We want a small fiber laser marker for phone repair shops and engraving kiosks. They mark metal and plastic and free the back glass of phones. It stands open on a shop counter. They lay the part down and press a button, and the machine should find its own focus in under 30 seconds, show where the mark will land, then burn it. Drawings come from a computer by USB, type B socket. Plan on 2,000 machines a year.

The largest phones are 165 x 80 mm, and the whole back must be in reach, lying either way. Work is up to 50 mm tall and 4 kg. I need 5 W of light on the work, lines no wider than 0.15 mm and 8,000 mm/s, in rooms up to 30 °C. Keep it within 260 wide, 400 deep and 600 high in use, 470 high when packed, and 7 kg. It runs from the 24 V, 5 A adapter we already ship. People will lean a hand on the head over the work, say 40 N. It mustn't sink when the power goes. Whenever it drives itself, leave the 25 mm that ISO 13854 asks for a finger.

Our fixtures bolt down with M4 screws, so keep their holes. From the middle of the field, x right and y back: two grids, 2 across by 3 deep, pitch 12.5 x 10, centred at (-31.5, 50) and (43.5, 50); singles at (-63.5, 60), (-31.5, 60), (-45.5, 79) and (-29.5, 79), and those four again after half a turn. We have mills, lathes, sheet metal, printers and an assembly room, and the usual suppliers of castings, mouldings, extrusions, forgings, rubber, optics, boards and finishing.

# The design

**Speed and field settle the optics**

At 8,000 mm/s a carriage that turns round within 5 mm needs v²/2s = 6,400 m/s², so a gantry is out. Two galvo mirrors steer the beam, and a flat-field lens focuses it.

A common 160 mm lens would need 82.5/(2 x 160) rad, or 14.8 degrees, at a mirror to reach the end of a phone. With a focal length of 275 it is 8.6 degrees, and the mirrors have 11 each way. The field becomes 175 square. The speed takes 8,000/(2 x 275) rad/s, or 833 degrees/s; the galvos give 1,140.

The long lens makes a larger spot. The source's 1.25 mm beam would focus to 4λf/πD = 0.30 mm. A 4x expander (lenses of -10 and 40 mm) widens it to 5, which gives 0.075 for a perfect beam and about 0.1 for a real one. A red pointer joins the beam at a slanted glass and previews the outline through the same mirrors.

**A head that rises out of its own column**

The lens must stand 311.5 above the work, so the machine is tall in use, yet it packs under 470. Lifting the work instead would leave the head fixed at 9 + 50 + 311.5 + 19.5 + 108 = 498, too tall to pack. A fixed mast behind the head would make the machine 392 deep (358 + 34) before any button, and would stand across the rear, where I want the cooling air to leave.

So the column telescopes: an inner channel, 56 x 25, rises 120 out of an outer one, 74 x 34 x 291. The head sits on top, with the laser over the column and the scanner 200 ahead of the column's back.

One size 9 ball rail on the left wall guides the lift. Plain slides with 0.1 play over the 88 mm between runners would shift the mark, 132 below their middle, by 0.1 x 132/88 = 0.15 mm, a whole line width. A 40 N hand, 184.5 ahead of the rail, puts 84 N on each runner, and the head's own weight about 40 more; the rail is rated at 2.55 kN. An acetal strip in the opposite groove has 0.4 play and only catches knocks.

**Lifting without a brake**

A belt would drop the head when the power goes. A Tr6 x 1 screw has a lead angle of 3.3 degrees, far below its friction angle of about 11, and holds.

The screw stands still, and a hollow-rotor stepper climbs it. The stepper's wires thus travel with the head and don't flex. Half its 0.12 N m gives about 85 N, against some 43 N of moving weight. The screw's foot floats 0.5 each way, so it can't fight the rail.

**Finding the surface**

An optical distance sensor is unsure on clear glass and polished metal, so the machine touches the work. An arm hinged behind a slot in the column folds forward, and its steel pin comes down with the head. The pin's slide runs on a third runner on the same rail and rests on the work with its own weight, about 0.8 N. The head sinks on until a rod on that slide darkens a photo sensor. It then backs up, folds the arm and goes a counted 13 below the trip.

On the bare base that is 79 down, 49 up and 62 down at 10 mm/s, plus two arm swings of 1.5 s: 22 s.

**Room for fingers**

The dangerous gap is between the column's rim and the saddle under the head. In focus on the bare base it is 30. Hall switches end any travel down that the machine makes by itself with at least 25.5 left. From there the head only creeps, at 2 mm/s and 40% of the current, while the focus button is held, until 2 mm are left; let go on the way, it rises. Packing doesn't need it: focused on the bare base and switched off during the preview, the machine stays 540 - 92 = 448 high.

**Getting 34 W out of the head**

The pump diode takes 8 V x 5 A = 40 W, and 6 W leave as light. A 60 mm fan blows into a finned sink on the laser. Only three of the nine rear slots lie level with the fins, so a sheet-metal plenum spreads the air over all nine (2,107 mm²). At an estimated 19 m³/h the air warms by about 6 K, and the source by perhaps 13 K. A thermistor shuts the pump off above 50 °C. Foam rings keep the cooling air's dust out of the beam's path.

**How the pieces are made**

Both columns, the head's floor and its cover are long constant sections, so they are 6063 extrusions, sawn and milled. The open channel lets the rail's and the screw bracket's seats be cut in one set-up. The floor brings a dovetail, and the cover slides onto it from the front.

The screw's bracket, the saddle and the optical mounts are milled from 6061; lens parts are turned from it and anodised black. Panels, shroud and plenum are 5052 sheet, cut by laser and bent where needed. The base is a 6 mm plate. Its corner feet stand about 200 apart, and 4 kg of work bends it by some 0.02 mm in each direction.

Bought: laser source, galvos with drivers, lenses, rail, stepper with screw, gear motor, fan, buttons, inlet and pointer.

**Order of assembly**

1. Fit the rail and its runners in the outer column, thread the probe through the slot, and add the base.
2. Lower the inner column in and screw it to its runners. Add the limit board.
3. Insert stepper, screw and bracket from behind as one unit. Add guide strip, probe rod and saddle.
4. Build the head on its floor: scanner, laser, cooling, expander, combiner, boards. Screw it to the saddle.
5. Close the column, fit the rear panel, slide the cover on, and add the front panel and lens.

**Check against the brief**

Shield, interlock and emergency stop aren't in the model yet, and hold up its release.

- Size: met without the shield, to be checked with it; 230 x 364 over the front screws and the rear button, power plug not counted, 540 raised, 448 packed.
- Mass: 6 kg planned without the shield, to be weighed; a rough sum gives 6.2.
- Phone in the field: met by geometry, 175 square. The correction grid is still to be burnt.
- Work height: met; rated 55, and the probe takes up to 74.
- Work of 4 kg: met; 39 N x 200/4 over the base's 1,380 mm³ is 1.4 MPa, and 6061-T6 yields at about 275.
- Light: 6 W at the source and about 5.5 at the work, allowing 1% for each of nine optical parts. To be measured. Whether it marks your metals and plastics and frees back glass has to be tried on samples.
- Line: about 0.1, to be tested. Speed: met.
- Focus time: met, 22 s from the raised head. From focus on the bare base it would first have to rise 92 mm, which makes 22 + 9.2 = 31 s, so the controller raises it after each mark or dropped preview, and at switch-on. Only a press within the first 1.2 s of that rise would still take over 30 s, and laying down the next part takes longer.
- Preview: met; the software scales up the red outline, which the lens bends inward by about 1 mm at the field's edge. USB type B: the cover has its window, but the socket isn't in the model yet and must go on the controller board.
- Adapter: about 100 W of 120 by estimate, to be tested. Its lead needs the plug sold with the inlet, and an earth wire; whether you can ship it so is still to be asked.
- Room at 30 °C: the source should reach about 43 °C, to be tested. At 35 °C only some 2 K would be left.
- Hand on the head: met for strength; how far it shifts a mark is to be tested. With the head's own weight, the column's two rear M3 base screws take about 210 N each; even class 50 stainless yields only at 5.03 x 210 = 1,056.
- Power cut: met; the thread holds even at a greased friction of 0.1, or 5.9 degrees. There is no hand release either, so a finger caught in the held creep as the power goes would stay caught; one must be added.
- Finger room: met between saddle and column, 25.5 at worst when it drives itself. Missed at the probe: its arm folds up to 2.5 mm from the column's front, and only the motor's limited current and a clutch that slips at about 0.27 N m limit the pinch. The shield called for below must reach back to the column, and its interlock must stop the arm too.
- Fixture holes: met, 20 x M4.
- 2,000 a year: the processes suit it; not costed.

The main weakness is the open Class 4 beam. There is no shield, interlock or emergency stop, so the user must provide eyewear, a screen and fume extraction. The machine must get a shield round the work, with a filter window that passes the red preview, an extractor port and a door interlock that cuts the pump, and an emergency stop. How the shield follows the head and packs, with 0.8 kg left and 25 mm for a finger at its moving edges, has to be worked out. So has the emergency stop's circuit: letting the stop go mustn't start the head's rise at switch-on. The pin also lands at one fixed spot, 16.5 left of the field's middle and 26.5 behind it, so small work must first be put there.

design.py (build123d, millimetres) builds the pieces and their assembly, and ends with product, the parts list, where each made piece names the folder of its shop programs. Its other words: bodies: what moves as one, the first standing still; joins: how the copies of a body hold; joints: a tree, each at 0 in the pose drawn; stops: copies that meet at the end of a range; couples: gears, screws, belts and cables; followers: pushed along until they touch; order: each copy with the way it comes from, and how far; show: about six seconds of the product at work; carries: the load of its use; yearly: how many are made in a year; spec: the ratings, loads, sizes and flows of such a product; turn: leaves its place by turning; drives: what moves each axis; tools: tool points with their payload; unit: two parts of one bought reducer or screw; harnesses: wires and cables with their ends, holds and runs, cut to length. Part 1 of 4:

FILE: design.py
"""Desktop galvo laser marker, 6 W, with a motorised column and a folding focus probe."""

import math
from functools import cache
from itertools import accumulate
from typing import NamedTuple

from build123d import *


class Runner(NamedTuple):
    """A runner of the ball rail."""
    length: float
    steel_l: float  # between its end caps
    pitch: float  # of its threads, along the rail


class Lens(NamedTuple):
    """A spherical lens; a face's radius is positive if it bulges, negative if it is hollow, and 0 if it is flat."""
    d: float
    thickness: float  # on the axis
    below: float
    above: float
    land: float  # how far its seats reach in from the rim


class PushButton(NamedTuple):
    """A panel button; lengths count from the panel's front."""
    head: float
    thread: float
    pitch: float
    thread_l: float
    depth: float
    tags: tuple  # the last two close when it is pressed
    tag_l: float
    travel: float
    nut: float  # across flats


def sag(radius, d):
    """How far a face's middle stands out of its circle of that diameter."""
    return radius and radius - math.copysign(math.sqrt(radius**2 - d**2 / 4), radius)


def clear_d(lens):
    return lens.d - 2 * lens.land


def between_seats(lens):
    return lens.thickness - sag(lens.below, clear_d(lens)) - sag(lens.above, clear_d(lens))


# ---- Base
FOOT_D, FOOT_H = 10, 3
BASE_W, BASE_L, BASE_T = 230, 293, 6
BASE_REAR_W, BASE_SHOULDER = 80, 75.5
BASE_FRONT_R, BASE_SHOULDER_R, BASE_REAR_R, BASE_CHAMFER = 18, 20, 6, 0.3
BASE_TOP = FOOT_H + BASE_T
LENS_Y = -200  # middle of the marking field
FIXTURE_THREAD = 4
FIXTURE_SET = [(-63.5, 60), (-31.5, 60), (-45.5, 79), (-29.5, 79)]  # repeated after half a turn about the middle of the field
FIXTURE_GRIDS, FIXTURE_PITCH = [(-31.5, -150), (43.5, -150)], (12.5, 10)
FIXTURE_HOLES = [(turn * x, LENS_Y + turn * y) for turn in (-1, 1) for x, y in FIXTURE_SET]
FIXTURE_HOLES += [(x + i * FIXTURE_PITCH[0], y + k * FIXTURE_PITCH[1]) for x, y in FIXTURE_GRIDS for i in (-0.5, 0.5) for k in (-1, 0, 1)]
FEET = [(0, -7), (-100, -85), (100, -85), (-100, -278), (100, -278)]

# ---- Outer column
COLUMN_W, COLUMN_D, COLUMN_H, COLUMN_R = 74, 34, 291, 4
COLUMN_SIDE, COLUMN_FRONT, BACK_T, COLUMN_EDGE_R = 6, 3, 2, 1
COLUMN_IN = COLUMN_W / 2 - COLUMN_SIDE
COLUMN_WALL_X = COLUMN_IN + COLUMN_SIDE / 2
COLUMN_TOP = BASE_TOP + COLUMN_H
BACK_SCREW_Z, BACK_SCREW_PITCH, BACK_SCREW_ROWS = 5.5, 138, 3
BASE_SCREW_Y = (-12, -28)
PROBE_X = -16.5
SLOT_W, SLOT_LOW, SLOT_HIGH = 5, 18, 136
GUIDE_Y = -15
STRIP_L, STRIP_Y, STRIP_T, STRIP_SEAT = 175, (-10, 4), 5, 2.5  # an acetal strip is let into the right wall
STRIP_PLAY = 0.4  # its tongue runs free in the inner column's groove, and only catches knocks
STRIP_SCREWS_AT = [(-21.5, 133.5), (GUIDE_Y, 150), (-21.5, 278), (GUIDE_Y, 293)]
SEAT_CUTTER, SEAT_PLAY = 25, 0.1  # the seats in the walls are cut with this disc cutter

# ---- Ball rail: one of size 9 on the left wall guides both the lift and the probe
RAIL_Y, RAIL_L, RAIL_W, RAIL_H, RAIL_SEAT = -15.5, 290, 9, 6.5, 0.5
RAIL_HOLES, RAIL_PITCH, RAIL_HOLE, RAIL_COUNTERBORE, RAIL_SINK = 14, 20, 3.5, 6, 3.5
RUNNER_W, RUNNER_H, RUNNER_GAP, RUNNER_ACROSS, RUNNER_THREAD_L, BALL_PLAY = 20, 10, 2, 15, 3, 0.01
LONG_RUNNER, SHORT_RUNNER = Runner(39.9, 29.9, 16), Runner(28.9, 18.9, 10)
RUNNER_HEIGHTS = (189, 277)  # the head and a hand of 50 N on it put 145 N on each, of 4,000 at rest
RAIL_X = -COLUMN_IN - RAIL_SEAT
RUNNER_X = RAIL_X + RUNNER_H

# ---- Lift drive: a stepper whose rotor is the nut climbs a standing screw
STROKE, LEAD = 120, 1
WORK_STROKE = 92  # in focus on the bare base the saddle stands 30 over the column; the rest only lowers the head for packing
OVERRUN, TOP_BUFFER = 2, (6.6, 11, 2)  # free travel over the parked head, and the polyurethane ring that ends it
SCREW_X, SCREW_Y, SCREW_D = 7.5, -16.5, 6  # Tr6 x 1
SCREW_END_D, SCREW_TOP_L, SCREW_FOOT_L, SCREW_PLAIN_L = 4, 7, 23, 15  # both ends are M4 out to their tips
SCREW_FLAT, SCREW_FLAT_L = 1.5, 5
SCREW_WASHER, LOCK_NUT = (4.3, 9, 0.8), (7, 3.2, 1.8)
ANCHOR_Z, ANCHOR_H, ANCHOR_T, ANCHOR_Y, ANCHOR_TOE = 72, 60, 8, (-11, 13), -5  # the screw's bracket; its sizes count from the screw
ANCHOR_NOTCH, ANCHOR_NOTCH_R = (14, 5.5), 4
ANCHOR_SCREW_Y, ANCHOR_SCREW_Z = (-23.5, -7.5), 115.5
ANCHOR_SEAT, ANCHOR_SEAT_Y = 0.5, (-28, -BACK_T)  # milled into the right wall in the same set-up as the rail's seat
ANCHOR_WALL = COLUMN_IN + ANCHOR_SEAT - SCREW_X
SHOE_X, SHOE_W, SHOE_T, SHOE_R = (-5, 21), 11, 6, 2  # clamped on the screw's foot; its sizes count from the screw
SHOE_BORE, SHOE_BOSS, SHOE_PIN_X, SHOE_FORK = 4.1, 5.8, 18, 3.2
SCREW_FLOAT, SCREW_END_PLAY = 0.5, 0.4  # the foot shifts so far each way and tilts freely, so the rail alone guides the nut
BUFFER_AT = (10, -4)
LEAD_IN = 0.5
MOTOR_S, MOTOR_L, MOTOR_PITCH, ROTOR_D = 28, 51, 23, 10  # NEMA 11
MOTOR_PILOT, MOTOR_PILOT_H, PILOT_PLAY, MOTOR_THREAD_L = 22, 2, 0.1, 3.5
GROMMET_AT, GROMMET = (-MOTOR_S / 2, -5, 5 - MOTOR_L), (3, 6, 3)
NUT_BLOCK_H, NUT_BLOCK_LEFT, SCREW_WAY, WIRE_WAY, WAY_R = 8, -20, 6.6, (-7.5, -2), 2
MAGNET_Z, MAGNET_D, MAGNET_T, MAGNET_SEAT, MAGNET_SUNK = 275, 6, 3, 6.1, 0.5
LIMIT_X, LIMIT_SIZE, LIMIT_T = 13, (134, 12), 1  # a board with three Hall switches rides past the magnet
LIMIT_TAB, LIMIT_TAB_AT, LIMIT_HOLES = (28, 34), (65, -11), [(-52, 0), (30, 0), (74, -23)]  # its tab takes all plugs of the column
UPPER_HALL, LOWER_HALLS = 2, (-102.5, -115)  # the lift's places when a switch faces the magnet; each is on within 6 to 10 of that

# ---- Inner column and saddle
INNER_W, INNER_D, INNER_H = 56, 25, 168
INNER_IN, INNER_FRONT, INNER_BACK_T = (-16, 19.5), 5, 2.5
WEB_Y = INNER_FRONT - INNER_D / 2
GROOVE_W, GROOVE_D = 5.6, 3.5
RAIL_GROOVE_W, LEG_L, LEG_R = 9.6, 90, 5  # the left wall runs on down as a leg, to the lower runner
REBATE_TOP, REBATE_R = 45.5, 3  # both runners lie in one rebate, against its front flank
KEY_POCKET, KEY_POCKET_D, KEY_POCKET_R = (22, 28), 3.5, 3  # in the web, for the upper runner's front screws
INNER_SCREW_X, INNER_SCREW_Z, INNER_SCREW_SUNK = 22, (52, 147.5), 1.6  # their domes pass into the outer column
INNER_END_HOLES = [(x, y) for x in (-20.5, 23.5) for y in (-7.5, 6.5)]
NUT_BLOCK_HOLES = [(24.5, y) for y in (-8, 6.5)]
INNER_DOWEL_HOLES = [(x, -10) for x in (-14, 14)]
INNER_Z = ANCHOR_Z + FOOT_H + MOTOR_L + NUT_BLOCK_H + STROKE
SCREW_L = INNER_Z + TOP_BUFFER[2] + OVERRUN - ANCHOR_Z - SCREW_WASHER[2]
SADDLE_L, SADDLE_T, SADDLE_R, SADDLE_EDGE_R, SADDLE_SINK = 126, 12, 3, 1, 2
SADDLE_FLOOR, SADDLE_POCKETS, SADDLE_POCKET_R = 3, [((-11, 11), (-58, -17)), ((-23, 23), (17, 58))], 6
HEAD_HOLES = [(x, y) for x in (-18, 18) for y in (-23, -53)]  # the head is screwed to the saddle here
SADDLE_WINDOW_X, FLOOR_WINDOW_X, WINDOW_Y, WINDOW_R = (0, 18), (4, 25), (-6, 9), 4  # the wires' way into the head

# ---- Focus probe; places count from its pivot
PIVOT_Y, PIVOT_Z = -23.5, 82
ARM_L, ARM_T, ARM_W, ARM_OFFSET, ARM_END, ELBOW_D = 150, 4, 7, 16.5, 4, 13
NECK_W, HUB_D, HEEL_H = 8, 13, 4  # the hub's heel meets the carriage's bridge when the arm is folded
PIN_D, PIN_L, PIN_TIP_R = 4, 36, 1
PIN_THREAD, PIN_STUD, PIN_NECK = 2.5, 6, (1.9, 1.2)
PROBE_REACH = ARM_OFFSET + ARM_W / 2 + PIN_L  # pivot to the pin's tip
CARRIAGE_X, CHEEK_GAP, GEARBOX_FACE, LUG_FACE = RUNNER_X - PROBE_X, (-2.2, 4.7), 7.2, 11
CARRIAGE_Y, CARRIAGE_LOW, CARRIAGE_R, CHEEK_TOP, RUNNER_DROP = (-6.5, 19.5), -18, 2.5, 14, 9.5
BRIDGE_Y, BRIDGE_Z, TOE_Y, TOE_L = (7, 14), (-9, 7), (7, 11), 25
PROBE_DOWN = PIVOT_Z - BASE_TOP - TOE_L  # 31 further than it takes to land the pin on the bare base
PROBE_UP = BASE_TOP + SLOT_HIGH - sag(SLOT_W / 2, ARM_T) - PIVOT_Z - NECK_W / 2
SPINDLE_HEAD, SPINDLE_D, SPINDLE_TIP, SPINDLE_X, SPINDLE_PLAY = 10, 6, 5, (-4.8, 6.9), 0.03
SPINDLE_THREAD, SPINDLE_CHAMFER = (1, 4.5), 0.3  # M6 x 0.75
CLUTCH_SPRING, CLUTCH_FITTED, CLUTCH_NUT = (12.5, 6.2, 0.35, 0.8), 0.5, (8, 2)  # 147 N: the arm slips on its spindle at about 0.27 N m
GEARBOX_W, GEARBOX_T, GEARBOX_L, GEAR_MOTOR_L = 12, 10, 20, 15
GEAR_SHAFT_D, GEAR_SHAFT_FLAT, GEAR_SHAFT_L, GEARBOX_HOLES, GEARBOX_THREAD_L = 3, 2.5, 9, [(-3.3, 11), (3.3, 11)], 3.5
ROD_X, ROD_Y, ROD_D, ROD_L, ROD_THREAD_L, ROD_CHAMFER, ROD_WAY = -9, -13, 3, 195, 8, 0.3, 4  # in the machine's frame
ROD_Z = PIVOT_Z + BRIDGE_Z[1] - ROD_THREAD_L
COLLAR_D, COLLAR_H = 7, 5  # DIN 705
SENSOR, SENSOR_SLOT, SENSOR_FOOT, SENSOR_PITCH = (13.4, 6, 12), 6, (6, 3.5), 7
SENSOR_TRAVEL = 62  # the head sinks so far past the landed probe until the rod's tip darkens the sensor; 11 more are free
PIN_LANDS = BASE_TOP + PROBE_REACH - PIVOT_Z  # the lift's place when the pin meets the bare base

# ---- Head shell; heights count from the head's underside
HEAD_Z = INNER_Z + INNER_H + SADDLE_T - SADDLE_SINK
HEAD_W, HEAD_H, HEAD_FRONT, HEAD_REAR = 110, 108, -292, 66
HEAD_TOP_R, HEAD_LOW_R = 11, 5.5
FLOOR_T, PANEL_T, COVER_T = 9.5, 4, 1.5  # the cover's wall
SEAM_R, REAR_EDGE_R = 0.4, 1
FRONT_EDGE_R = 0.6  # only tumbled, as no jaw holds the bent panel clear of a corner rounder
FLOOR_FRONT, FLOOR_REAR = HEAD_FRONT + PANEL_T, HEAD_REAR - PANEL_T
KNEE_H, NOSE_ANGLE, KNEE_R = 32, 24, 5
NOSE_SLOPE = math.tan(math.radians(NOSE_ANGLE))
PANEL_SCREW_X, PANEL_SCREW_LOW, PANEL_SCREW_HIGH = 47, 6, 102.5
PORT_D, SADDLE_PLAY, LENS_WAY = 6.5, 0.2, 65
FLOOR_POCKETS = [((-41, 41), (-276, -236), 2.5), ((12, 44), (-136, -110), 2.5), ((-43, 23), (-2, 34), 4.5)]  # x, y and what is left
POCKET_R = 10
DECK_W, DOVETAIL_H, DOVETAIL_LAND, DOVETAIL_PLAY = 94, 2.5, 0.4, 0.3  # the cover slides onto the floor's dovetail
VENT_W, VENT_L, VENT_PITCH, VENT_ROWS = 3, 40, 8.2, 6
VENT_CENTRE, VENT_GROUP_PITCH, VENT_GROUPS = (-67.5, 66.5), 57, 3
NOSE_VENT_CENTRE, NOSE_VENT_LENGTHS = (-229, 54.5), (30, 35, 39, 44, 44, 39, 35, 30)
REAR_VENT_W, REAR_VENT_L, REAR_VENT_PITCH, REAR_VENTS, REAR_VENT_H = 4.5, 53, 10, 9, 53.5
BUTTON_X, BUTTON_H, POWER_AT = 27.5, 74, (39.5, 85)
FRONT_BUTTON = PushButton(18, 16, 1, 15, 26, (-4, 0, 4), 7, 2.5, 18)  # all behind its head
POWER_BUTTON = PushButton(16, 12, 0.75, 12, 18, (-2.5, 2.5), 5, 1.5, 14)  # all behind its head
BUTTON_HEAD_H, BUTTON_BEZEL, BUTTON_CAP_Z = 3.5, 2.75, (2, 4.3)
BUTTON_PLAY, BUTTON_NUT_H = 0.2, 3
INLET_AT, INLET_W, INLET_H, INLET_CLIP, INLET_RIM, INLET_DEPTH = (42, 47), 10, 11.5, 3, 0.5, 14
INLET_PINS, INLET_BLADE, INLET_TAIL = [(-2, 2.3), (-2, -2.3), (1.6, 0)], (2, 0.8), 4  # 24 V, 0 V and earth
USB_Y, USB_W, USB_H = -155, 13, 12  # window for USB type B

# ---- Laser and cooling; heights count from the top of the floor
BEAM_X, BEAM_H = -12, 20.5
LASER_X = BEAM_X - 0.7  # the combiner's slanted glass shifts the beam by so much
LASER_Y, LASER_W, LASER_L, LASER_H, LASER_FOOT, LASER_FOOT_T = -20, 48, 140, 30.5, 10, 4
GLAND_Y, GLAND_H, GLAND_D, GLAND_L, LEAD_CIRCLE, LASER_LEADS = 58, 16, 9, 3, 5, 7
OUTLET_D, OUTLET_L = 20, 8
SINK_X, SINK_T, SINK_REAR, FIN_T, FIN_PITCH, FIN_H, FINS = -10, 6, LASER_L / 2, 0.7, 3.5, 34, 19
FIN_BANKS = [(-61, 52), (61, SINK_REAR)]  # the screws stand before and between them
SINK_W = (FINS - 1) * FIN_PITCH + FIN_T
SINK_HOLES = [(x, y) for x in (-16, 16) for y in (-65.5, 56.5)]  # in the laser's lid
SHROUD_T, SHROUD_SCREW_Y = 1.5, (-50, 50)
SHROUD_H, SHROUD_SKIRT = SINK_T + FIN_H + 1 + SHROUD_T, 2
PLENUM_X, PLENUM_Z, PLENUM_D, PLENUM_T = (-45.5, 29), (0.3, 89), 10, 1.5  # spreads the fins' air over all nine rear slots
PLENUM_WINDOW = (-38, SINK_X + SINK_W / 2), (LASER_H + SINK_T + 3, LASER_H + SHROUD_H - SHROUD_T)  # x and z
PLENUM_PLAY, PLENUM_SCREW_X = 0.3, (-23, 23)  # round the laser's foot; its screws count from the sink's middle
GASKET_W, GASKET_T, GASKET_R = 4, 3, 3  # foam on the rear panel, squeezed to 2 by the plenum's rim
FAN_Y, FAN_S, FAN_T, FAN_PITCH, FAN_HOLE = -35, 60, 15, 50, 4.3
FAN_BORE, FAN_HUB, FAN_STRUT, FAN_BLADES, FAN_CHORD = 57, 29, 2.4, 7, 16
FAN_STUD_D, FAN_STUD_L, FAN_WASHER = 3, 22, (3.2, 7, 0.5)  # self-clinching studs in the shroud

# ---- Beam path
EXPANDER_Y, EXPANDER_D, EXPANDER_L, EXPANDER_TUBE_L, EXPANDER_SEAT = -119, 20, 38, 31, 4
SPREADER, COLLIMATOR = Lens(6, 1.5, 0, -5.17, 0.5), Lens(12, 3, 20.67, 0, 1)  # f -10 and 40 widen the beam from 1.25 to 5
CELL_L, CELL_FLANGE, CELL_NECK, CELL_SEAT = 13, 2.5, (15.2, 1.5), 6.5
CELL_THREAD, CELL_THREAD_L, CELL_RING_H = 16, 7, 3  # M16 x 0.5; a turn of the cell moves the focus 24 at the work
EXPANDER_MOUNT, EXPANDER_JAW, EXPANDER_CHAMFER, CLAMP_PLAY = (36, 16, 35), 11, 0.5, 0.02
EXPANDER_HOLES, EXPANDER_SCREW_X = [(-12, 0), (12, 0)], 13.5
LASER_DOWEL, EXPANDER_DOWEL, SCANNER_DOWEL = (0, 60), (6.5, 4), (30, 21)  # each has a twin across the piece's middle
DIAMOND_D, DIAMOND_LAND, DIAMOND_W = 2.96, 0.6, 2.2  # the laser's rear pin is relieved, so its holes' pitch may be 0.12 off either way
COMBINER_Y, COMBINER_H, COMBINER_GLASS, APERTURE = -154, 31, (18, 16, 2), 10
COMBINER_PLAN, COMBINER_HOLES, COMBINER_CHAMFER, GLASS_SLOT = ((-14, 24), (-10, 14)), [(2, -6), (18, 10)], 0.5, 7
SEAL_BORE, SEAL_D, SEAL_T = 13, 20, 3  # foam rings, squeezed to 2, keep the cooling air's dust out of the beam
POINTER_X, POINTER_D, POINTER_L, POINTER_WAY = 9, 9, 20, 6
POINTER_SEAT, POINTER_SEAT_L, POINTER_ROOM, POINTER_LEVER = 9.1, 1.5, 10.5, 10  # its nose pivots in the seat; two screws tip it 3 degrees each way
PLUNGER_D, PLUNGER_L, PLUNGER_BALL, PLUNGER_OUT, PLUNGER_SLOT = 4, 9, 2.5, 0.4, (0.6, 0.7)  # presses it against both, half pushed in
PLUNGER_FACE, PLUNGER_FACE_L = 10.5, 10  # a slanted face for its thread: so far from the pointer's axis, and so long
SCANNER_S, SCANNER_H, SCANNER_PITCH, CHAMBER_D, CHAMBER_H = 68, 42, 56, 44, 32.5
GALVO_D, GALVO_L, DETECTOR_D, DETECTOR_L = 22, 36, 28, 10
GALVO_WAY, GALVO_WAY_L, SCANNER_CHAMFER = 22.1, 16, 2
O_RING, O_RING_SEAT, O_RING_SEAT_L = 1.5, 24.3, 2  # 22 x 1.5
X_GALVO_GAP, Y_GALVO_GAP = 16.5, 19  # beam to the galvo's nose
MIRROR_SLOT, MIRROR_ROOT, MIRROR_GRIP, MIRROR_SWING = 2, 8, 2, 11
X_MIRROR, Y_MIRROR = (12.6, 15, 1.7), (13.7, 20.3, 2)
CLAMP_S, CLAMP_T, CLAMP_EAR, CLAMP_JAW, SLIT = 34, 8, 2, 13.5, 1
CLAMP_PITCH, PINCH_SCREW_X = 25, 14.5
DRIVER_L, DRIVER_W, DRIVER_T, DRIVER_H, DRIVER_PITCH, DRIVER_BOARD_H = 56, 34, 3, 24, 48, 6
SOCKET_L, SOCKET_H, GALVO_SOCKET_W, COMMAND_SOCKET_W = 8, 5, 18, 14  # side-entry JST PH 7 and PH 5
GALVO_SOCKET_X, COMMAND_SOCKET_X = -10, 11

# ---- Flat-field lens; heights count from the barrel's mouth
LENS_D, LENS_OUT = 64, 19.5
LENS_SHOULDER = LENS_OUT + FLOOR_T
LENS_THREAD, LENS_THREAD_L = 52, 7  # M52 x 1
RING_THREAD, RING_THREAD_L, RING_H = 60, 8, 4  # M60 x 0.75; one ring holds the lenses, and a second one under it the window
WINDOW_D, WINDOW_T, WINDOW_LIP = 57, 1.5, 1.7  # it keeps fume and wiping off the lenses, and comes out with its own ring
WINDOW_O_RING = (55, 1)  # squeezed to 0.8 when the rings meet, it holds the window on the lip
LENS_LAND, LENS_PLAY, LENS_CHAMFER, RING_CHAMFER, KEY_NOTCH = 1.5, 0.1, 0.5, 0.4, (2, 1)
RELIEF_L, RELIEF_OUTSIDE, RELIEF_INSIDE = 2, 1.5, 0.4  # thread reliefs, and what they take off or add to the diameter
# A crown and two dense flints give f 275, focused 311.5 under the mouth: 9.1 degrees at a mirror is 88 on the work, and the line just under 0.1 wide
UPPER_LENS, MIDDLE_LENS, LOWER_LENS = Lens(44, 2.5, -500, -58, LENS_LAND), Lens(58, 8, 85, 0, LENS_LAND), Lens(58, 6, 105, -175, LENS_LAND)
LENS_SEAT, LENS_STEP = 34.5, 27  # the barrel's lip, and where its bore narrows
UPPER_SPACER_H, SPACER_SPIGOT, LOWER_SPACER_H = 7, 1.5, 4.5
WORKING_DISTANCE = HEAD_Z - LENS_OUT - WORK_STROKE - BASE_TOP

# ---- Boards
BOARD_T, BOARD_R, BOARD_EDGE, BOARD_HOLE_PLAY = 1.6, 2, 4, 0.2
CONTROLLER_Y, CONTROLLER_SIZE, PILLAR_H, PILLAR_AF, PILLAR_THREAD_L = -132, (104, 64), 40, 5.5, 6
CONTROLLER_HOLES, KEY_HOLE = [(38, -28), (38, 28), (-38, 28), (-38, -9)], 4
BRACKET_X, BRACKET_Y, BRACKET_L, BRACKET_H, BRACKET_FOOT, BRACKET_T = 27, -33, 126, 82, 18, 2
BRACKET_HOLES = [(10, y) for y in (-50, 0, 50)]
DOORWAY_Y, DOORWAY = -16, (24, 12)  # the column's wires pass the bracket here
STANDOFF_D, STANDOFF_L, SIDE_BOARD_H = 4.2, 8, 45
LASER_BOARD_Y, LASER_BOARD_SIZE = 23, (76, 66)
LIFT_BOARD_Y, LIFT_BOARD_SIZE = -39, (44, 66)

# ---- Wiring
TIE_S, TIE_H, TIE_PAD, TIE_BRIDGE, TIE_SLOT = 12.5, 3.2, 1, 7, (3, 1.3)
BRACKET_TIE, SCANNER_TIE, LEG_TIE = (11, -10), (20, -22), (-5, -26)
WEB_TIE_X, WEB_TIES = -1.5, {"web foot": 50, "web top": 112}
CLIP_T, CLIP_W, CLIP_BORE, CLIP_REACH = 0.3, 5, 1.8, 4  # half saddle; its reach is from the screw to the wires
LEG_CLIP, ARM_CLIP, PROBE_LOOP = (4.5, -87), (21.5, 31), 104  # the probe motor's two wires hang in a U between these clips; no others move
BUTTON_PAIR = (32, -260, 446)  # the plug pair in the front buttons' lead
CLIP_ARM_T, CLIP_ARM_W, CLIP_ARM_HOLES = 2, 7, [(2, -5), (2, 3)]

# ---- Metric fasteners
PITCH = {2: 0.4, 2.5: 0.45, 3: 0.5, 4: 0.7, 5: 0.8, SPINDLE_D: 0.75, CELL_THREAD: 0.5, LENS_THREAD: 1, RING_THREAD: 0.75}
CLEARANCE = {2: 2.2, 2.5: 2.9, 3: 3.4, 4: 4.5, 5: 5.5}
CAP_HEAD = {2: 3.8, 2.5: 4.5, 3: 5.5, 4: 7, 5: 8.5}
COUNTERBORE = {2.5: 5, 3: 6, 4: 7.5, 5: 9.5}
HEAD_SUNK = {2.5: 3, 3: 3.5, 4: 4.5, 5: 6}
PAN_HEAD = {2: (4, 1.6), 3: (5.6, 2.4)}
BUTTON_SCREW_HEAD = {2.5: (4.7, 1.4), 3: (5.7, 1.65)}
SUNK_HEAD = 2.24  # x d
DOWEL_SLIP, DOWEL_PRESS, DOWEL_ROOM, DOWEL_SLOT = 0.02, -0.01, 1, 0.6
CAP, SUNK, DOME, PAN, GRUB = "ISO4762", "ISO10642", "ISO7380", "ISO7045", "ISO4026"

UP, DOWN, RIGHT, LEFT, REAR, FRONT = (0, 0, 1), (0, 0, -1), (1, 0, 0), (-1, 0, 0), (0, 1, 0), (0, -1, 0)
NOSE_OUT = (0, -math.cos(math.radians(NOSE_ANGLE)), math.sin(math.radians(NOSE_ANGLE)))
SIDES = (-1, 1)
ABOVE = (Align.CENTER, Align.CENTER, Align.MIN)
BELOW = (Align.CENTER, Align.CENTER, Align.MAX)


def facing(point, way, x_way=None):
    """A place whose z axis points the given way."""
    return Plane(point, x_dir=x_way or (REAR if way[0] else RIGHT), z_dir=way).location


# ---- Where the pieces stand
COLUMN = Pos(0, 0, BASE_TOP)
STRIP = Pos(COLUMN_IN, GUIDE_Y, COLUMN_TOP - STRIP_L)
RAIL, PROBE_RUNNER, *LIFT_RUNNERS = [facing((RAIL_X, RAIL_Y, z), RIGHT, UP) for z in (BASE_TOP + COLUMN_H / 2, PIVOT_Z - RUNNER_DROP, *RUNNER_HEIGHTS)]
ANCHOR = Pos(SCREW_X, SCREW_Y, ANCHOR_Z)
LEAD_SCREW = ANCHOR * Pos(0, 0, SCREW_WASHER[2])
SHOE = ANCHOR * Pos(0, 0, -ANCHOR_T - SCREW_END_PLAY)
SCREW_WASHERS = [LEAD_SCREW * Pos(0, 0, SCREW_L), SHOE * facing((0, 0, -SHOE_T), DOWN), ANCHOR]  # the first is the lift's upper stop, and the last carries it
MOTOR = Pos(SCREW_X, SCREW_Y, INNER_Z - NUT_BLOCK_H)
INNER = Pos(0, GUIDE_Y, INNER_Z)
LIMIT = facing((LIMIT_X, GUIDE_Y + WEB_Y, MAGNET_Z + STROKE / 2), REAR, UP)
MAGNET = facing((LIMIT_X, COLUMN_FRONT - COLUMN_D - MAGNET_SUNK, MAGNET_Z), REAR)
SADDLE = INNER * Pos(0, 0, INNER_H)
PIVOT = Pos(PROBE_X, PIVOT_Y, PIVOT_Z)
SPINDLE = PIVOT * facing((0, 0, 0), RIGHT)
PIN = PIVOT * facing((0, -ARM_OFFSET - ARM_W / 2, ARM_L), FRONT)
ROD = Pos(ROD_X, ROD_Y, ROD_Z)
COLLAR = Pos(ROD_X, ROD_Y, INNER_Z)
FOCUS_SENSOR = facing((ROD_X, GUIDE_Y + WEB_Y, ROD_Z + ROD_L + SENSOR_TRAVEL), REAR, LEFT)
CLIPS = [INNER * facing((INNER_IN[0], *LEG_CLIP), RIGHT), PIVOT * facing((ARM_CLIP[0], BRIDGE_Y[1] + CLIP_ARM_T, ARM_CLIP[1]), REAR)]
HEAD = Pos(0, 0, HEAD_Z)
DECK = HEAD * Pos(0, 0, FLOOR_T)
FRONT_PANEL = HEAD * Pos(0, HEAD_FRONT, 0)
REAR_PANEL = HEAD * Pos(0, HEAD_REAR, 0)
BUTTONS = [FRONT_PANEL * facing((side * BUTTON_X, (BUTTON_H - KNEE_H) * NOSE_SLOPE, BUTTON_H), NOSE_OUT) for side in SIDES]
BUTTONS += [REAR_PANEL * facing((POWER_AT[0], 0, POWER_AT[1]), REAR)]
BUTTON_NUTS = [button * Pos(0, 0, -PANEL_T - BUTTON_NUT_H) for button in BUTTONS]
INLET = REAR_PANEL * facing((INLET_AT[0], 0, INLET_AT[1]), REAR)
LASER = DECK * Pos(LASER_X, LASER_Y, 0)
GLAND = LASER * facing((LASER_W / 2 + GLAND_L, GLAND_Y, GLAND_H), RIGHT, UP)
SINK = DECK * Pos(SINK_X, LASER_Y, LASER_H)
FAN = SINK * Pos(0, FAN_Y, SHROUD_H)
PLENUM = DECK * Pos(0, LASER_Y + SINK_REAR, 0)
GASKET = DECK * facing((0, FLOOR_REAR, 0), FRONT)
EXPANDER_BASE = DECK * Pos(LASER_X, EXPANDER_Y, 0)
CELL = EXPANDER_BASE * facing((0, -EXPANDER_L / 2, BEAM_H), REAR)
EXPANDER = CELL * Pos(0, 0, EXPANDER_L - EXPANDER_TUBE_L)
COMBINER = DECK * Pos(BEAM_X, COMBINER_Y, 0)
POINTER = COMBINER * facing((POINTER_X, 0, BEAM_H), RIGHT)
PLUNGER = POINTER * Rot(0, 0, 45) * facing((-POINTER_D / 2 - PLUNGER_OUT, 0, POINTER_LEVER), RIGHT)
GLASS = COMBINER * Rot(0, 0, 45)
SEALS = [LASER * facing((0, -LASER_L / 2 - OUTLET_L, BEAM_H), FRONT)] + [COMBINER * facing((0, y, BEAM_H), way) for y, way in zip(COMBINER_PLAN[1], (FRONT, REAR))]
SCANNER = DECK * Pos(0, LENS_Y, 0)
GALVOS = [SCANNER * facing((BEAM_X, 0, BEAM_H + X_GALVO_GAP), UP, FRONT), SCANNER * facing((0, -Y_GALVO_GAP, BEAM_H), FRONT)]
ROTORS = [GALVOS[0] * Rot(0, 0, 45), GALVOS[1] * Rot(0, 0, 135)]  # a mirror looks along its rotor's +y
CLAMPS = [SCANNER * Pos(BEAM_X, 0, SCANNER_H), SCANNER * facing((0, -SCANNER_S / 2, BEAM_H), FRONT)]
DRIVERS = [SCANNER * Rot(0, 0, turn) * facing((SCANNER_S / 2, 0, DRIVER_H), RIGHT) for turn in (0, 180)]
LENS = HEAD * Pos(0, LENS_Y, -LENS_OUT)
STACK_HEIGHTS = [between_seats(UPPER_LENS), UPPER_SPACER_H, between_seats(MIDDLE_LENS), LOWER_SPACER_H, between_seats(LOWER_LENS), RING_H, RING_H]
LENS_STACK = [LENS * Pos(0, 0, LENS_SEAT - depth) for depth in accumulate(STACK_HEIGHTS)]
CONTROLLER = DECK * Pos(0, CONTROLLER_Y, PILLAR_H)
PILLARS = [CONTROLLER * Pos(x, y, -PILLAR_H) for x, y in CONTROLLER_HOLES]
BRACKET = DECK * Pos(BRACKET_X, BRACKET_Y, 0)
LASER_BOARD = BRACKET * facing((STANDOFF_L, LASER_BOARD_Y, SIDE_BOARD_H), RIGHT)
LIFT_BOARD = BRACKET * facing((STANDOFF_L, LIFT_BOARD_Y, SIDE_BOARD_H), RIGHT)
TIE_MOUNTS = {  # what each sticks to, and where; the wires run along its x
    "leg": ("Inner column-1", INNER * facing((INNER_IN[0], *LEG_TIE), RIGHT, UP)),
    **{name: ("Inner column-1", INNER * facing((WEB_TIE_X, WEB_Y, z), REAR, UP)) for name, z in WEB_TIES.items()},
    "bracket": ("Board bracket-1", BRACKET * facing((*BRACKET_TIE, BRACKET_T), UP, REAR)),
    "scanner": ("Scanner block-1", SCANNER * facing((*SCANNER_TIE, SCANNER_H), UP, REAR)),
}


# ---- Screw sets: each gives its screws and the holes for them
class Screws(NamedTuple):
    standard: str
    d: float
    length: float
    seats: list
    spare: float = 2  # in a blind hole, the pitches that the tap runs past the tip, and the drill past the tap


class Dowels(NamedTuple):
    """ISO 2338 pins; each seat lies in the joint, and looks into the piece that slips over the pin."""
    d: float
    length: float
    seats: list


def seats(place, way, points):
    """Screw seats at points of a place, with the heads looking one way."""
    return [place * facing(point, way) for point in points]


def dowel_pair(place, x, y):
    """Two seats across the middle of a place, with their x axes along the line between them."""
    return [place * Pos(side * x, side * y) * Rot(0, 0, math.degrees(math.atan2(y, x))) for side in SIDES]


def corners(width, length):
    return [(x * width / 2, y * length / 2) for x in SIDES for y in SIDES]


def board_holes(size):
    return corners(size[0] - 2 * BOARD_EDGE, size[1] - 2 * BOARD_EDGE)


def rail_holes():
    return [((k - (RAIL_HOLES - 1) / 2) * RAIL_PITCH, 0) for k in range(RAIL_HOLES)]


def runner_holes(runner):
    return corners(runner.pitch, RUNNER_ACROSS)


def level(points, z):
    return [(x, y, z) for x, y in points]


BASE_SCREWS = Screws(SUNK, 3, 16, seats(COLUMN, DOWN, [(side * COLUMN_WALL_X, y, -BASE_T) for side in SIDES for y in BASE_SCREW_Y]))
BACK_SCREWS = Screws(DOME, 2.5, 6, seats(COLUMN, REAR, [(side * COLUMN_WALL_X, 0, BACK_SCREW_Z + row * BACK_SCREW_PITCH) for side in SIDES for row in range(BACK_SCREW_ROWS)]))
STRIP_SCREWS = Screws(SUNK, 2, 8, [facing((COLUMN_W / 2, y, z), RIGHT) for y, z in STRIP_SCREWS_AT])
RAIL_SCREWS = Screws(CAP, 3, 8, seats(RAIL, UP, level(rail_holes(), RAIL_H - RAIL_SINK)))
LIFT_RUNNER_SCREWS = Screws(CAP, 3, 8, [seat for runner in LIFT_RUNNERS for seat in seats(runner, UP, level(runner_holes(LONG_RUNNER), INNER_IN[0] - RAIL_X))])
LIMIT_SCREWS = Screws(PAN, 2, 3, seats(LIMIT, UP, level(LIMIT_HOLES, LIMIT_T)))
ANCHOR_SCREWS = Screws(SUNK, 3, 12, [facing((COLUMN_W / 2, y, ANCHOR_SCREW_Z), RIGHT) for y in ANCHOR_SCREW_Y])
FLAT_SCREWS = Screws(GRUB, 3, 4, seats(SHOE, REAR, [(0, SHOE_W / 2, -SHOE_T / 2)]))
MOTOR_SCREWS = Screws(CAP, 2.5, 8, seats(MOTOR, UP, level(corners(MOTOR_PITCH, MOTOR_PITCH), NUT_BLOCK_H - HEAD_SUNK[2.5])))
NUT_BLOCK_SCREWS = Screws(CAP, 2.5, 12, seats(INNER, DOWN, level(NUT_BLOCK_HOLES, HEAD_SUNK[2.5] - NUT_BLOCK_H)))
INNER_SCREWS = Screws(DOME, 3, 6, seats(INNER, REAR, [(side * INNER_SCREW_X, INNER_D / 2 - INNER_SCREW_SUNK, z) for side in SIDES for z in INNER_SCREW_Z]))
SADDLE_SCREWS = Screws(CAP, 4, 16, seats(SADDLE, UP, level(INNER_END_HOLES, SADDLE_T - HEAD_SUNK[4])))
HEAD_SCREWS = Screws(CAP, 5, 12, seats(SADDLE, DOWN, level(HEAD_HOLES, HEAD_SUNK[5])))
CARRIAGE_SCREWS = Screws(SUNK, 3, 5, seats(PROBE_RUNNER, UP, level(runner_holes(SHORT_RUNNER)[:2], PROBE_X + CHEEK_GAP[0] - RAIL_X)))
ARM_STOP_SCREWS = Screws(GRUB, 3, 5, seats(PIVOT, REAR, [(0, ELBOW_D / 2 + 5, -ARM_OFFSET)]))  # behind the lowered arm's elbow; a turn moves the pin 4.5
GEARBOX_SCREWS = Screws(PAN, 2, 5, seats(PIVOT, LEFT, [(CHEEK_GAP[1], y, z) for y, z in GEARBOX_HOLES]))
CLIP_ARM_SCREWS = Screws(SUNK, 2, 6, seats(PIVOT, REAR, [(x, BRIDGE_Y[1] + CLIP_ARM_T, z) for x, z in CLIP_ARM_HOLES]))
CLIP_SCREWS = Screws(PAN, 2, 3, [clip * Pos(0, 0, CLIP_T) for clip in CLIPS])
COLLAR_SCREWS = Screws(GRUB, 2, 3, seats(COLLAR, REAR, [(0, ROD_D / 2 + 3, COLLAR_H / 2)]))
SENSOR_SCREWS = Screws(PAN, 2, 6, seats(FOCUS_SENSOR, UP, [(side * SENSOR_PITCH / 2, (SENSOR[1] + SENSOR_FOOT[0]) / 2, SENSOR_FOOT[1]) for side in SIDES]), spare=1.5)
FRONT_SCREWS = Screws(DOME, 2.5, 10, seats(FRONT_PANEL, FRONT, [(side * PANEL_SCREW_X, 0, PANEL_SCREW_LOW) for side in SIDES]))
REAR_SCREWS = Screws(DOME, 2.5, 10, seats(REAR_PANEL, REAR, [(side * PANEL_SCREW_X, 0, z) for side in SIDES for z in (PANEL_SCREW_LOW, PANEL_SCREW_HIGH)]))
LASER_SCREWS = Screws(CAP, 3, 8, seats(LASER, UP, level(corners(LASER_W - LASER_FOOT, LASER_L + LASER_FOOT), LASER_FOOT_T)))
SINK_SCREWS = Screws(CAP, 3, 12, seats(LASER, UP, level(SINK_HOLES, LASER_H + SINK_T)))
SHROUD_SCREWS = Screws(PAN, 3, 8, [SINK * facing((side * (SINK_W / 2 + SHROUD_T), y, SINK_T / 2), (side, 0, 0)) for side in SIDES for y in SHROUD_SCREW_Y])
PLENUM_SCREWS = Screws(PAN, 3, 8, seats(SINK, REAR, [(x, SINK_REAR + PLENUM_T, SINK_T / 2) for x in PLENUM_SCREW_X]))
OPTICS_SCREWS = Screws(SUNK, 3, 16, seats(EXPANDER_BASE, DOWN, level(EXPANDER_HOLES, -FLOOR_T)) + seats(COMBINER, DOWN, level(COMBINER_HOLES, -FLOOR_T)))
EXPANDER_SCREWS = Screws(CAP, 3, 16, seats(EXPANDER_BASE, UP, [(EXPANDER_SCREW_X, 0, BEAM_H + EXPANDER_JAW)]))
POINTER_SCREWS = Screws(GRUB, 3, 6, [POINTER * Rot(0, 0, turn) * facing((POINTER_D / 2 + 6, 0, POINTER_LEVER), RIGHT) for turn in (90, 0)])
SCANNER_SCREWS = Screws(SUNK, 4, 16, seats(SCANNER, DOWN, level(corners(SCANNER_PITCH, SCANNER_PITCH), -FLOOR_T)))
CLAMP_SCREWS = Screws(CAP, 3, 14, [clamp * Pos(-CLAMP_PITCH / 2, side * CLAMP_PITCH / 2, CLAMP_T) for clamp in CLAMPS for side in SIDES])
PINCH_SCREWS = Screws(CAP, 3, 20, [clamp * facing((PINCH_SCREW_X, CLAMP_JAW, CLAMP_T / 2), REAR) for clamp in CLAMPS])
DRIVER_SCREWS = Screws(CAP, 3, 8, [driver * Pos(side * DRIVER_PITCH / 2, 0, DRIVER_T) for driver in DRIVERS for side in SIDES])
BRACKET_SCREWS = Screws(CAP, 3, 8, seats(BRACKET, UP, level(BRACKET_HOLES, BRACKET_T)))
CONTROLLER_SCREWS = Screws(PAN, 3, 6, seats(CONTROLLER, UP, level(CONTROLLER_HOLES, BOARD_T)))
BOARD_SCREWS = Screws(PAN, 3, 6, seats(LASER_BOARD, UP, level(board_holes(LASER_BOARD_SIZE), BOARD_T)) + seats(LIFT_BOARD, UP, level(board_holes(LIFT_BOARD_SIZE), BOARD_T)))
COLUMN_DOWELS = Dowels(2, 8, seats(SADDLE, UP, level(INNER_DOWEL_HOLES, 0)))
SHOE_DOWELS = Dowels(3, 12, seats(ANCHOR, DOWN, [(SHOE_PIN_X, 0, -ANCHOR_T)]))
LASER_DOWELS, EXPANDER_DOWELS, SCANNER_DOWELS = [Dowels(3, 8, dowel_pair(place, *at)) for place, at in ((LASER, LASER_DOWEL), (EXPANDER_BASE, EXPANDER_DOWEL), (SCANNER, SCANNER_DOWEL))]
OPTICS_DOWELS = LASER_DOWELS._replace(seats=LASER_DOWELS.seats[:1] + EXPANDER_DOWELS.seats + SCANNER_DOWELS.seats)
DIAMOND_PINS = LASER_DOWELS._replace(seats=LASER_DOWELS.seats[1:])
FAN_STUDS = seats(FAN, UP, level(corners(FAN_PITCH, FAN_PITCH), -SHROUD_T))
FAN_WASHERS = [stud * Pos(0, 0, SHROUD_T + FAN_T) for stud in FAN_STUDS]
ROD_END = Screws(GRUB, ROD_D, ROD_THREAD_L, [ROD * Pos(0, 0, ROD_THREAD_L)])
PILLAR_STUDS = CONTROLLER_SCREWS._replace(length=PILLAR_THREAD_L, seats=PILLARS)
STANDOFFS = [seat * Pos(0, 0, -BOARD_T - STANDOFF_L) for seat in BOARD_SCREWS.seats]


# ---- Features that many pieces share; each works on the part being built
def within(place, spots):
    """Places of the product, as the piece that stands at place sees them."""
    return Locations(*[place.inverse() * spot for spot in spots])


def slab(x, y, z, mode=Mode.ADD):
    """A block between two values on each axis."""
    with Locations((sum(x) / 2, sum(y) / 2, sum(z) / 2)):
        Box(abs(x[1] - x[0]), abs(y[1] - y[0]), abs(z[1] - z[0]), mode=mode)


def pocket(x, y, z, radius):
    """An upright pocket or window with a cutter's corners."""
    with BuildSketch(Plane.XY.offset(z[0])) as outline:
        with Locations((sum(x) / 2, sum(y) / 2)):
            RectangleRounded(x[1] - x[0], y[1] - y[0], radius)
    extrude(outline.sketch, z[1] - z[0], mode=Mode.SUBTRACT)


def round_bar(d, z0, z1, mode=Mode.ADD):
    """A cylinder on the z axis."""
    with Locations((0, 0, z0)):
        Cylinder(d / 2, z1 - z0, align=ABOVE, mode=mode)


def bore(d, z0, z1):
    round_bar(d, z0, z1, Mode.SUBTRACT)


def lead_in(d, z, size=LEAD_IN):
    """A chamfer at the upper mouth of a bore."""
    with Locations((0, 0, z)):
        Cone(d / 2, d / 2 + size, size, align=BELOW, mode=Mode.SUBTRACT)


def turned(profile):
    """A profile of (diameter, z) revolved about z."""
    with BuildSketch(Plane.XZ) as section:
        Polygon(*[(d / 2, z) for d, z in profile], align=None)
    revolve(section.sketch, Axis.Z)


def hexagon(flats, z0, z1, mode=Mode.ADD):
    with BuildSketch(Plane.XY.offset(z0)) as outline:
        RegularPolygon(flats / 2, 6, major_radius=False)
    extrude(outline.sketch, z1 - z0, mode=mode)


def clearance_holes(screws, place, depth, counterbore=0):
    """Holes that the screws pass, with their countersinks or counterbores."""
    with within(place, screws.seats):
        bore(CLEARANCE[screws.d], -depth, 0)
        if screws.standard == SUNK:
            lead_in(screws.d, 0, (SUNK_HEAD - 1) * screws.d / 2)
        if counterbore:
            bore(COUNTERBORE[screws.d], 0, counterbore)


def thread_depth(screws):
    """From the seat to the end of a blind thread."""
    return screws.length + screws.spare * PITCH[screws.d]


def tapped_holes(screws, place, through=0):
    """Threads for the screws: blind, with the tap drill's extra depth, or through to that depth under the seat."""
    pitch = PITCH[screws.d]
    with within(place, screws.seats):
        bore(screws.d, -(through or thread_depth(screws)), 0)
        if not through:
            bore(screws.d - pitch, -thread_depth(screws) - screws.spare * pitch, 0)


def dowel_holes(dowels, place, slip):
    """Reamed holes: a slip fit on the side that the seats look to, or a press fit behind them."""
    with within(place, dowels.seats), Locations(Rot(180 * slip, 0, 0)):
        bore(dowels.d + (DOWEL_SLIP if slip else DOWEL_PRESS), -dowels.length / 2 - DOWEL_ROOM, 0)


def hole_and_slot(dowels, place):
    """A slip fit over a pair of dowels; the second hole is drawn out toward the first, so their pitch needn't agree."""
    with BuildSketch(Plane(place.inverse() * dowels.seats[1])) as outline:
        SlotCenterToCenter(DOWEL_SLOT, dowels.d + DOWEL_SLIP)
    extrude(outline.sketch, dowels.length / 2 + DOWEL_ROOM, mode=Mode.SUBTRACT)
    dowel_holes(dowels._replace(seats=dowels.seats[:1]), place, slip=True)


# ---- Base and outer column
def make_base():
    with BuildPart() as base:
        with BuildSketch() as plan:
            half = [(BASE_W / 2, -BASE_L), (BASE_W / 2, -BASE_SHOULDER), (BASE_REAR_W / 2, 0)]
            Polygon(*half, *[(-x, y) for x, y in reversed(half)], align=None)
            fillet(plan.vertices().group_by(Axis.Y)[1], BASE_SHOULDER_R)
            fillet(plan.vertices().group_by(Axis.Y)[0], BASE_FRONT_R)
            fillet(plan.vertices().group_by(Axis.Y)[-1], BASE_REAR_R)
        extrude(amount=-BASE_T)
        chamfer(base.edges().filter_by(Plane.XY), BASE_CHAMFER)
        with Locations(*FIXTURE_HOLES):
            Hole(FIXTURE_THREAD / 2)
        clearance_holes(BASE_SCREWS, COLUMN, BASE_T)
    return base.part

def make_outer_column():
    with BuildPart() as column:
        with BuildSketch() as section:
            with Locations((0, -BACK_T)):
                Rectangle(COLUMN_W, COLUMN_D - BACK_T, align=(Align.CENTER, Align.MAX))
            fillet(section.vertices().group_by(Axis.Y)[0], COLUMN_R)
            RectangleRounded(2 * COLUMN_IN, 2 * (COLUMN_D - COLUMN_FRONT), 0.5, mode=Mode.SUBTRACT)
        extrude(amount=COLUMN_H)
        rim = column.edges().group_by(Axis.Z)[-1]
        fillet([*rim.group_by(Axis.X)[0], *rim.group_by(Axis.X)[-1], *rim.group_by(Axis.Y)[0], *rim.group_by(Axis.Y)[1]], COLUMN_EDGE_R)
        with BuildSketch(Plane.XZ.offset(COLUMN_D)):  # the probe's slot
            with Locations((PROBE_X, (SLOT_LOW + SLOT_HIGH) / 2)):
                SlotOverall(SLOT_HIGH - SLOT_LOW, SLOT_W, rotation=90)
        extrude(amount=-COLUMN_FRONT, mode=Mode.SUBTRACT)
        with BuildSketch(Plane.XZ.offset(-GUIDE_Y - STRIP_Y[1])):  # seat of the guide strip
            with Locations((COLUMN_IN + STRIP_SEAT - SEAT_CUTTER / 2, COLUMN_H)):
                SlotCenterToCenter(2 * STRIP_L, SEAT_CUTTER, rotation=90)
        extrude(amount=STRIP_Y[1] - STRIP_Y[0], mode=Mode.SUBTRACT)
        with BuildSketch(Plane.XZ.offset(-ANCHOR_SEAT_Y[1])):  # seat of the screw's bracket
            with Locations((COLUMN_IN + ANCHOR_SEAT - SEAT_CUTTER / 2, ANCHOR_Z - BASE_TOP - ANCHOR_T + ANCHOR_H / 2)):
                SlotCenterToCenter(ANCHOR_H, SEAT_CUTTER, rotation=90)
        extrude(amount=ANCHOR_SEAT_Y[1] - ANCHOR_SEAT_Y[0], mode=Mode.SUBTRACT)
        slab((RAIL_X, 0), [RAIL_Y + side * (RAIL_W + SEAT_PLAY) / 2 for side in SIDES], (0, COLUMN_H), Mode.SUBTRACT)  # seat of the rail
        with within(COLUMN, [MAGNET]):
            bore(MAGNET_SEAT, 0, MAGNET_SUNK)
        for screws in (STRIP_SCREWS, ANCHOR_SCREWS):
            clearance_holes(screws, COLUMN, COLUMN_SIDE)
        tapped_holes(BASE_SCREWS, COLUMN)
        tapped_holes(BACK_SCREWS, COLUMN)
        tapped_holes(RAIL_SCREWS, COLUMN, through=RAIL_H + COLUMN_SIDE)
    return column.part


def make_column_back():
    with BuildPart() as back:
        with BuildSketch(Plane.XZ):
            Rectangle(COLUMN_W, COLUMN_H, align=(Align.CENTER, Align.MIN))
        extrude(amount=BACK_T)
        clearance_holes(BACK_SCREWS, COLUMN, BACK_T)
    return back.part


# ---- Guides
def rail_section(play):
    """The rail's section with its two races, grown by the play."""
    w, n, h = RAIL_W / 2 + play, 0.42 * RAIL_W + play, RAIL_H
    half = [(w, -play), (w, 0.45 * h), (n, 0.58 * h), (n, 0.68 * h), (w, 0.8 * h), (w, 0.95 * h + play), (w - 0.05 * h, h + play)]
    with BuildSketch(Plane.YZ) as section:
        Polygon(*half, *[(-y, z) for y, z in reversed(half)], align=None)
    return section.sketch


def make_lift_rail():
    with BuildPart() as rail:
        extrude(rail_section(0), RAIL_L / 2, both=True)
        with Locations(*level(rail_holes(), RAIL_H)):
            CounterBoreHole(RAIL_HOLE / 2, RAIL_COUNTERBORE / 2, RAIL_SINK)
    return rail.part


def make_runner(size):
    with BuildPart() as runner:
        with Locations((0, 0, RUNNER_GAP)):
            Box(size.steel_l, RUNNER_W, RUNNER_H - RUNNER_GAP, align=ABOVE)
            Box(size.length, RUNNER_W - 0.5, RUNNER_H - RUNNER_GAP - 0.3, align=ABOVE)  # end caps
        extrude(rail_section(BALL_PLAY), size.length, both=True, mode=Mode.SUBTRACT)
        with Locations(*runner_holes(size)):
            bore(LIFT_RUNNER_SCREWS.d, RUNNER_H - RUNNER_THREAD_L, RUNNER_H)
    return runner.part


def make_guide_strip():
    tip, flank = INNER_W / 2 - GROOVE_D + STRIP_PLAY - COLUMN_IN, GROOVE_W / 2 - STRIP_PLAY
    with BuildPart() as strip:
        slab((STRIP_SEAT - STRIP_T, STRIP_SEAT), (STRIP_Y[0] + STRIP_PLAY / 2, STRIP_Y[1] - STRIP_PLAY / 2), (0, STRIP_L))
        slab((tip, 0), (-flank, flank), (0, STRIP_L))
        tapped_holes(STRIP_SCREWS, STRIP, through=COLUMN_SIDE - tip)
    return strip.part


# ---- Lift drive
def make_screw_bracket():
    """The lead screw stands on its foot by a greased washer, and isn't clamped to it."""
    with BuildPart() as bracket:
        slab((ANCHOR_TOE, ANCHOR_WALL), ANCHOR_Y, (-ANCHOR_T, 0))
        slab((ANCHOR_WALL - ANCHOR_T, ANCHOR_WALL), ANCHOR_Y, (0, ANCHOR_H - ANCHOR_T))
        pocket((-COLUMN_IN, ANCHOR_NOTCH[0]), (ANCHOR_NOTCH[1], COLUMN_D), (-ANCHOR_T, 0), ANCHOR_NOTCH_R)  # the probe's wires pass here
        Hole(SHOE_BOSS / 2 + SCREW_FLOAT)
        dowel_holes(SHOE_DOWELS, ANCHOR, slip=False)
        tapped_holes(ANCHOR_SCREWS, ANCHOR, through=COLUMN_SIDE + ANCHOR_T)
    return bracket.part


def make_screw_shoe():
    """Its boss is a little longer than the bracket is thick, and takes the lock nut's force; its fork on a pin keeps the screw from turning."""
    with BuildPart() as shoe:
        with BuildSketch():
            with Locations((sum(SHOE_X) / 2, 0)):
                RectangleRounded(SHOE_X[1] - SHOE_X[0], SHOE_W, SHOE_R)
            with Locations((SHOE_X[1], 0)):
                SlotCenterToCenter(2 * (SHOE_X[1] - SHOE_PIN_X + 2 * SCREW_FLOAT), SHOE_FORK, mode=Mode.SUBTRACT)
        extrude(amount=-SHOE_T)
        round_bar(SHOE_BOSS, 0, ANCHOR_T + SCREW_END_PLAY)
        Hole(SHOE_BORE / 2)
        tapped_holes(FLAT_SCREWS, SHOE, through=SHOE_W / 2)
    return shoe.part


def make_lift_motor():
    with BuildPart() as motor:
        Box(MOTOR_S, MOTOR_S, MOTOR_L, align=BELOW)
        chamfer(motor.edges().filter_by(Axis.Z), 2.5)
        with BuildSketch(Plane.XY.offset(-6)):  # the stator lies a little under the end caps
            Rectangle(MOTOR_S, MOTOR_S)
            Rectangle(MOTOR_S - 0.4, MOTOR_S - 0.4, mode=Mode.SUBTRACT)
        extrude(amount=14 - MOTOR_L, mode=Mode.SUBTRACT)
        round_bar(MOTOR_PILOT, 0, MOTOR_PILOT_H)
        Hole(ROTOR_D / 2 + 0.03)
        with Locations(*corners(MOTOR_PITCH, MOTOR_PITCH)):
            bore(MOTOR_SCREWS.d, -MOTOR_THREAD_L, 0)
        with Locations(GROMMET_AT):  # the leads' grommet
            Box(*GROMMET)
    return motor.part


def make_lead_nut():
    """The stepper's hollow rotor, with its bronze thread."""
    with BuildPart() as nut:
        round_bar(ROTOR_D, -MOTOR_L, 0)
        Hole(SCREW_D / 2 + 0.05)
    return nut.part


def make_lead_screw():
    with BuildPart() as screw:
        round_bar(SCREW_END_D, -SCREW_FOOT_L, SCREW_L + SCREW_TOP_L)
        chamfer(screw.edges().filter_by(GeomType.CIRCLE), LEAD_IN)
        slab((-SCREW_D, SCREW_D), (SCREW_FLAT, SCREW_D), (-SCREW_PLAIN_L, SCREW_FLAT_L - SCREW_PLAIN_L), Mode.SUBTRACT)  # for the shoe's set screw
        round_bar(SCREW_D, 0, SCREW_L)
    return screw.part


def make_ring(inside, outside, height):
    with BuildPart() as ring:
        round_bar(outside, 0, height)
        Hole(inside / 2)
    return ring.part


def make_top_buffer():
    return make_ring(*TOP_BUFFER)
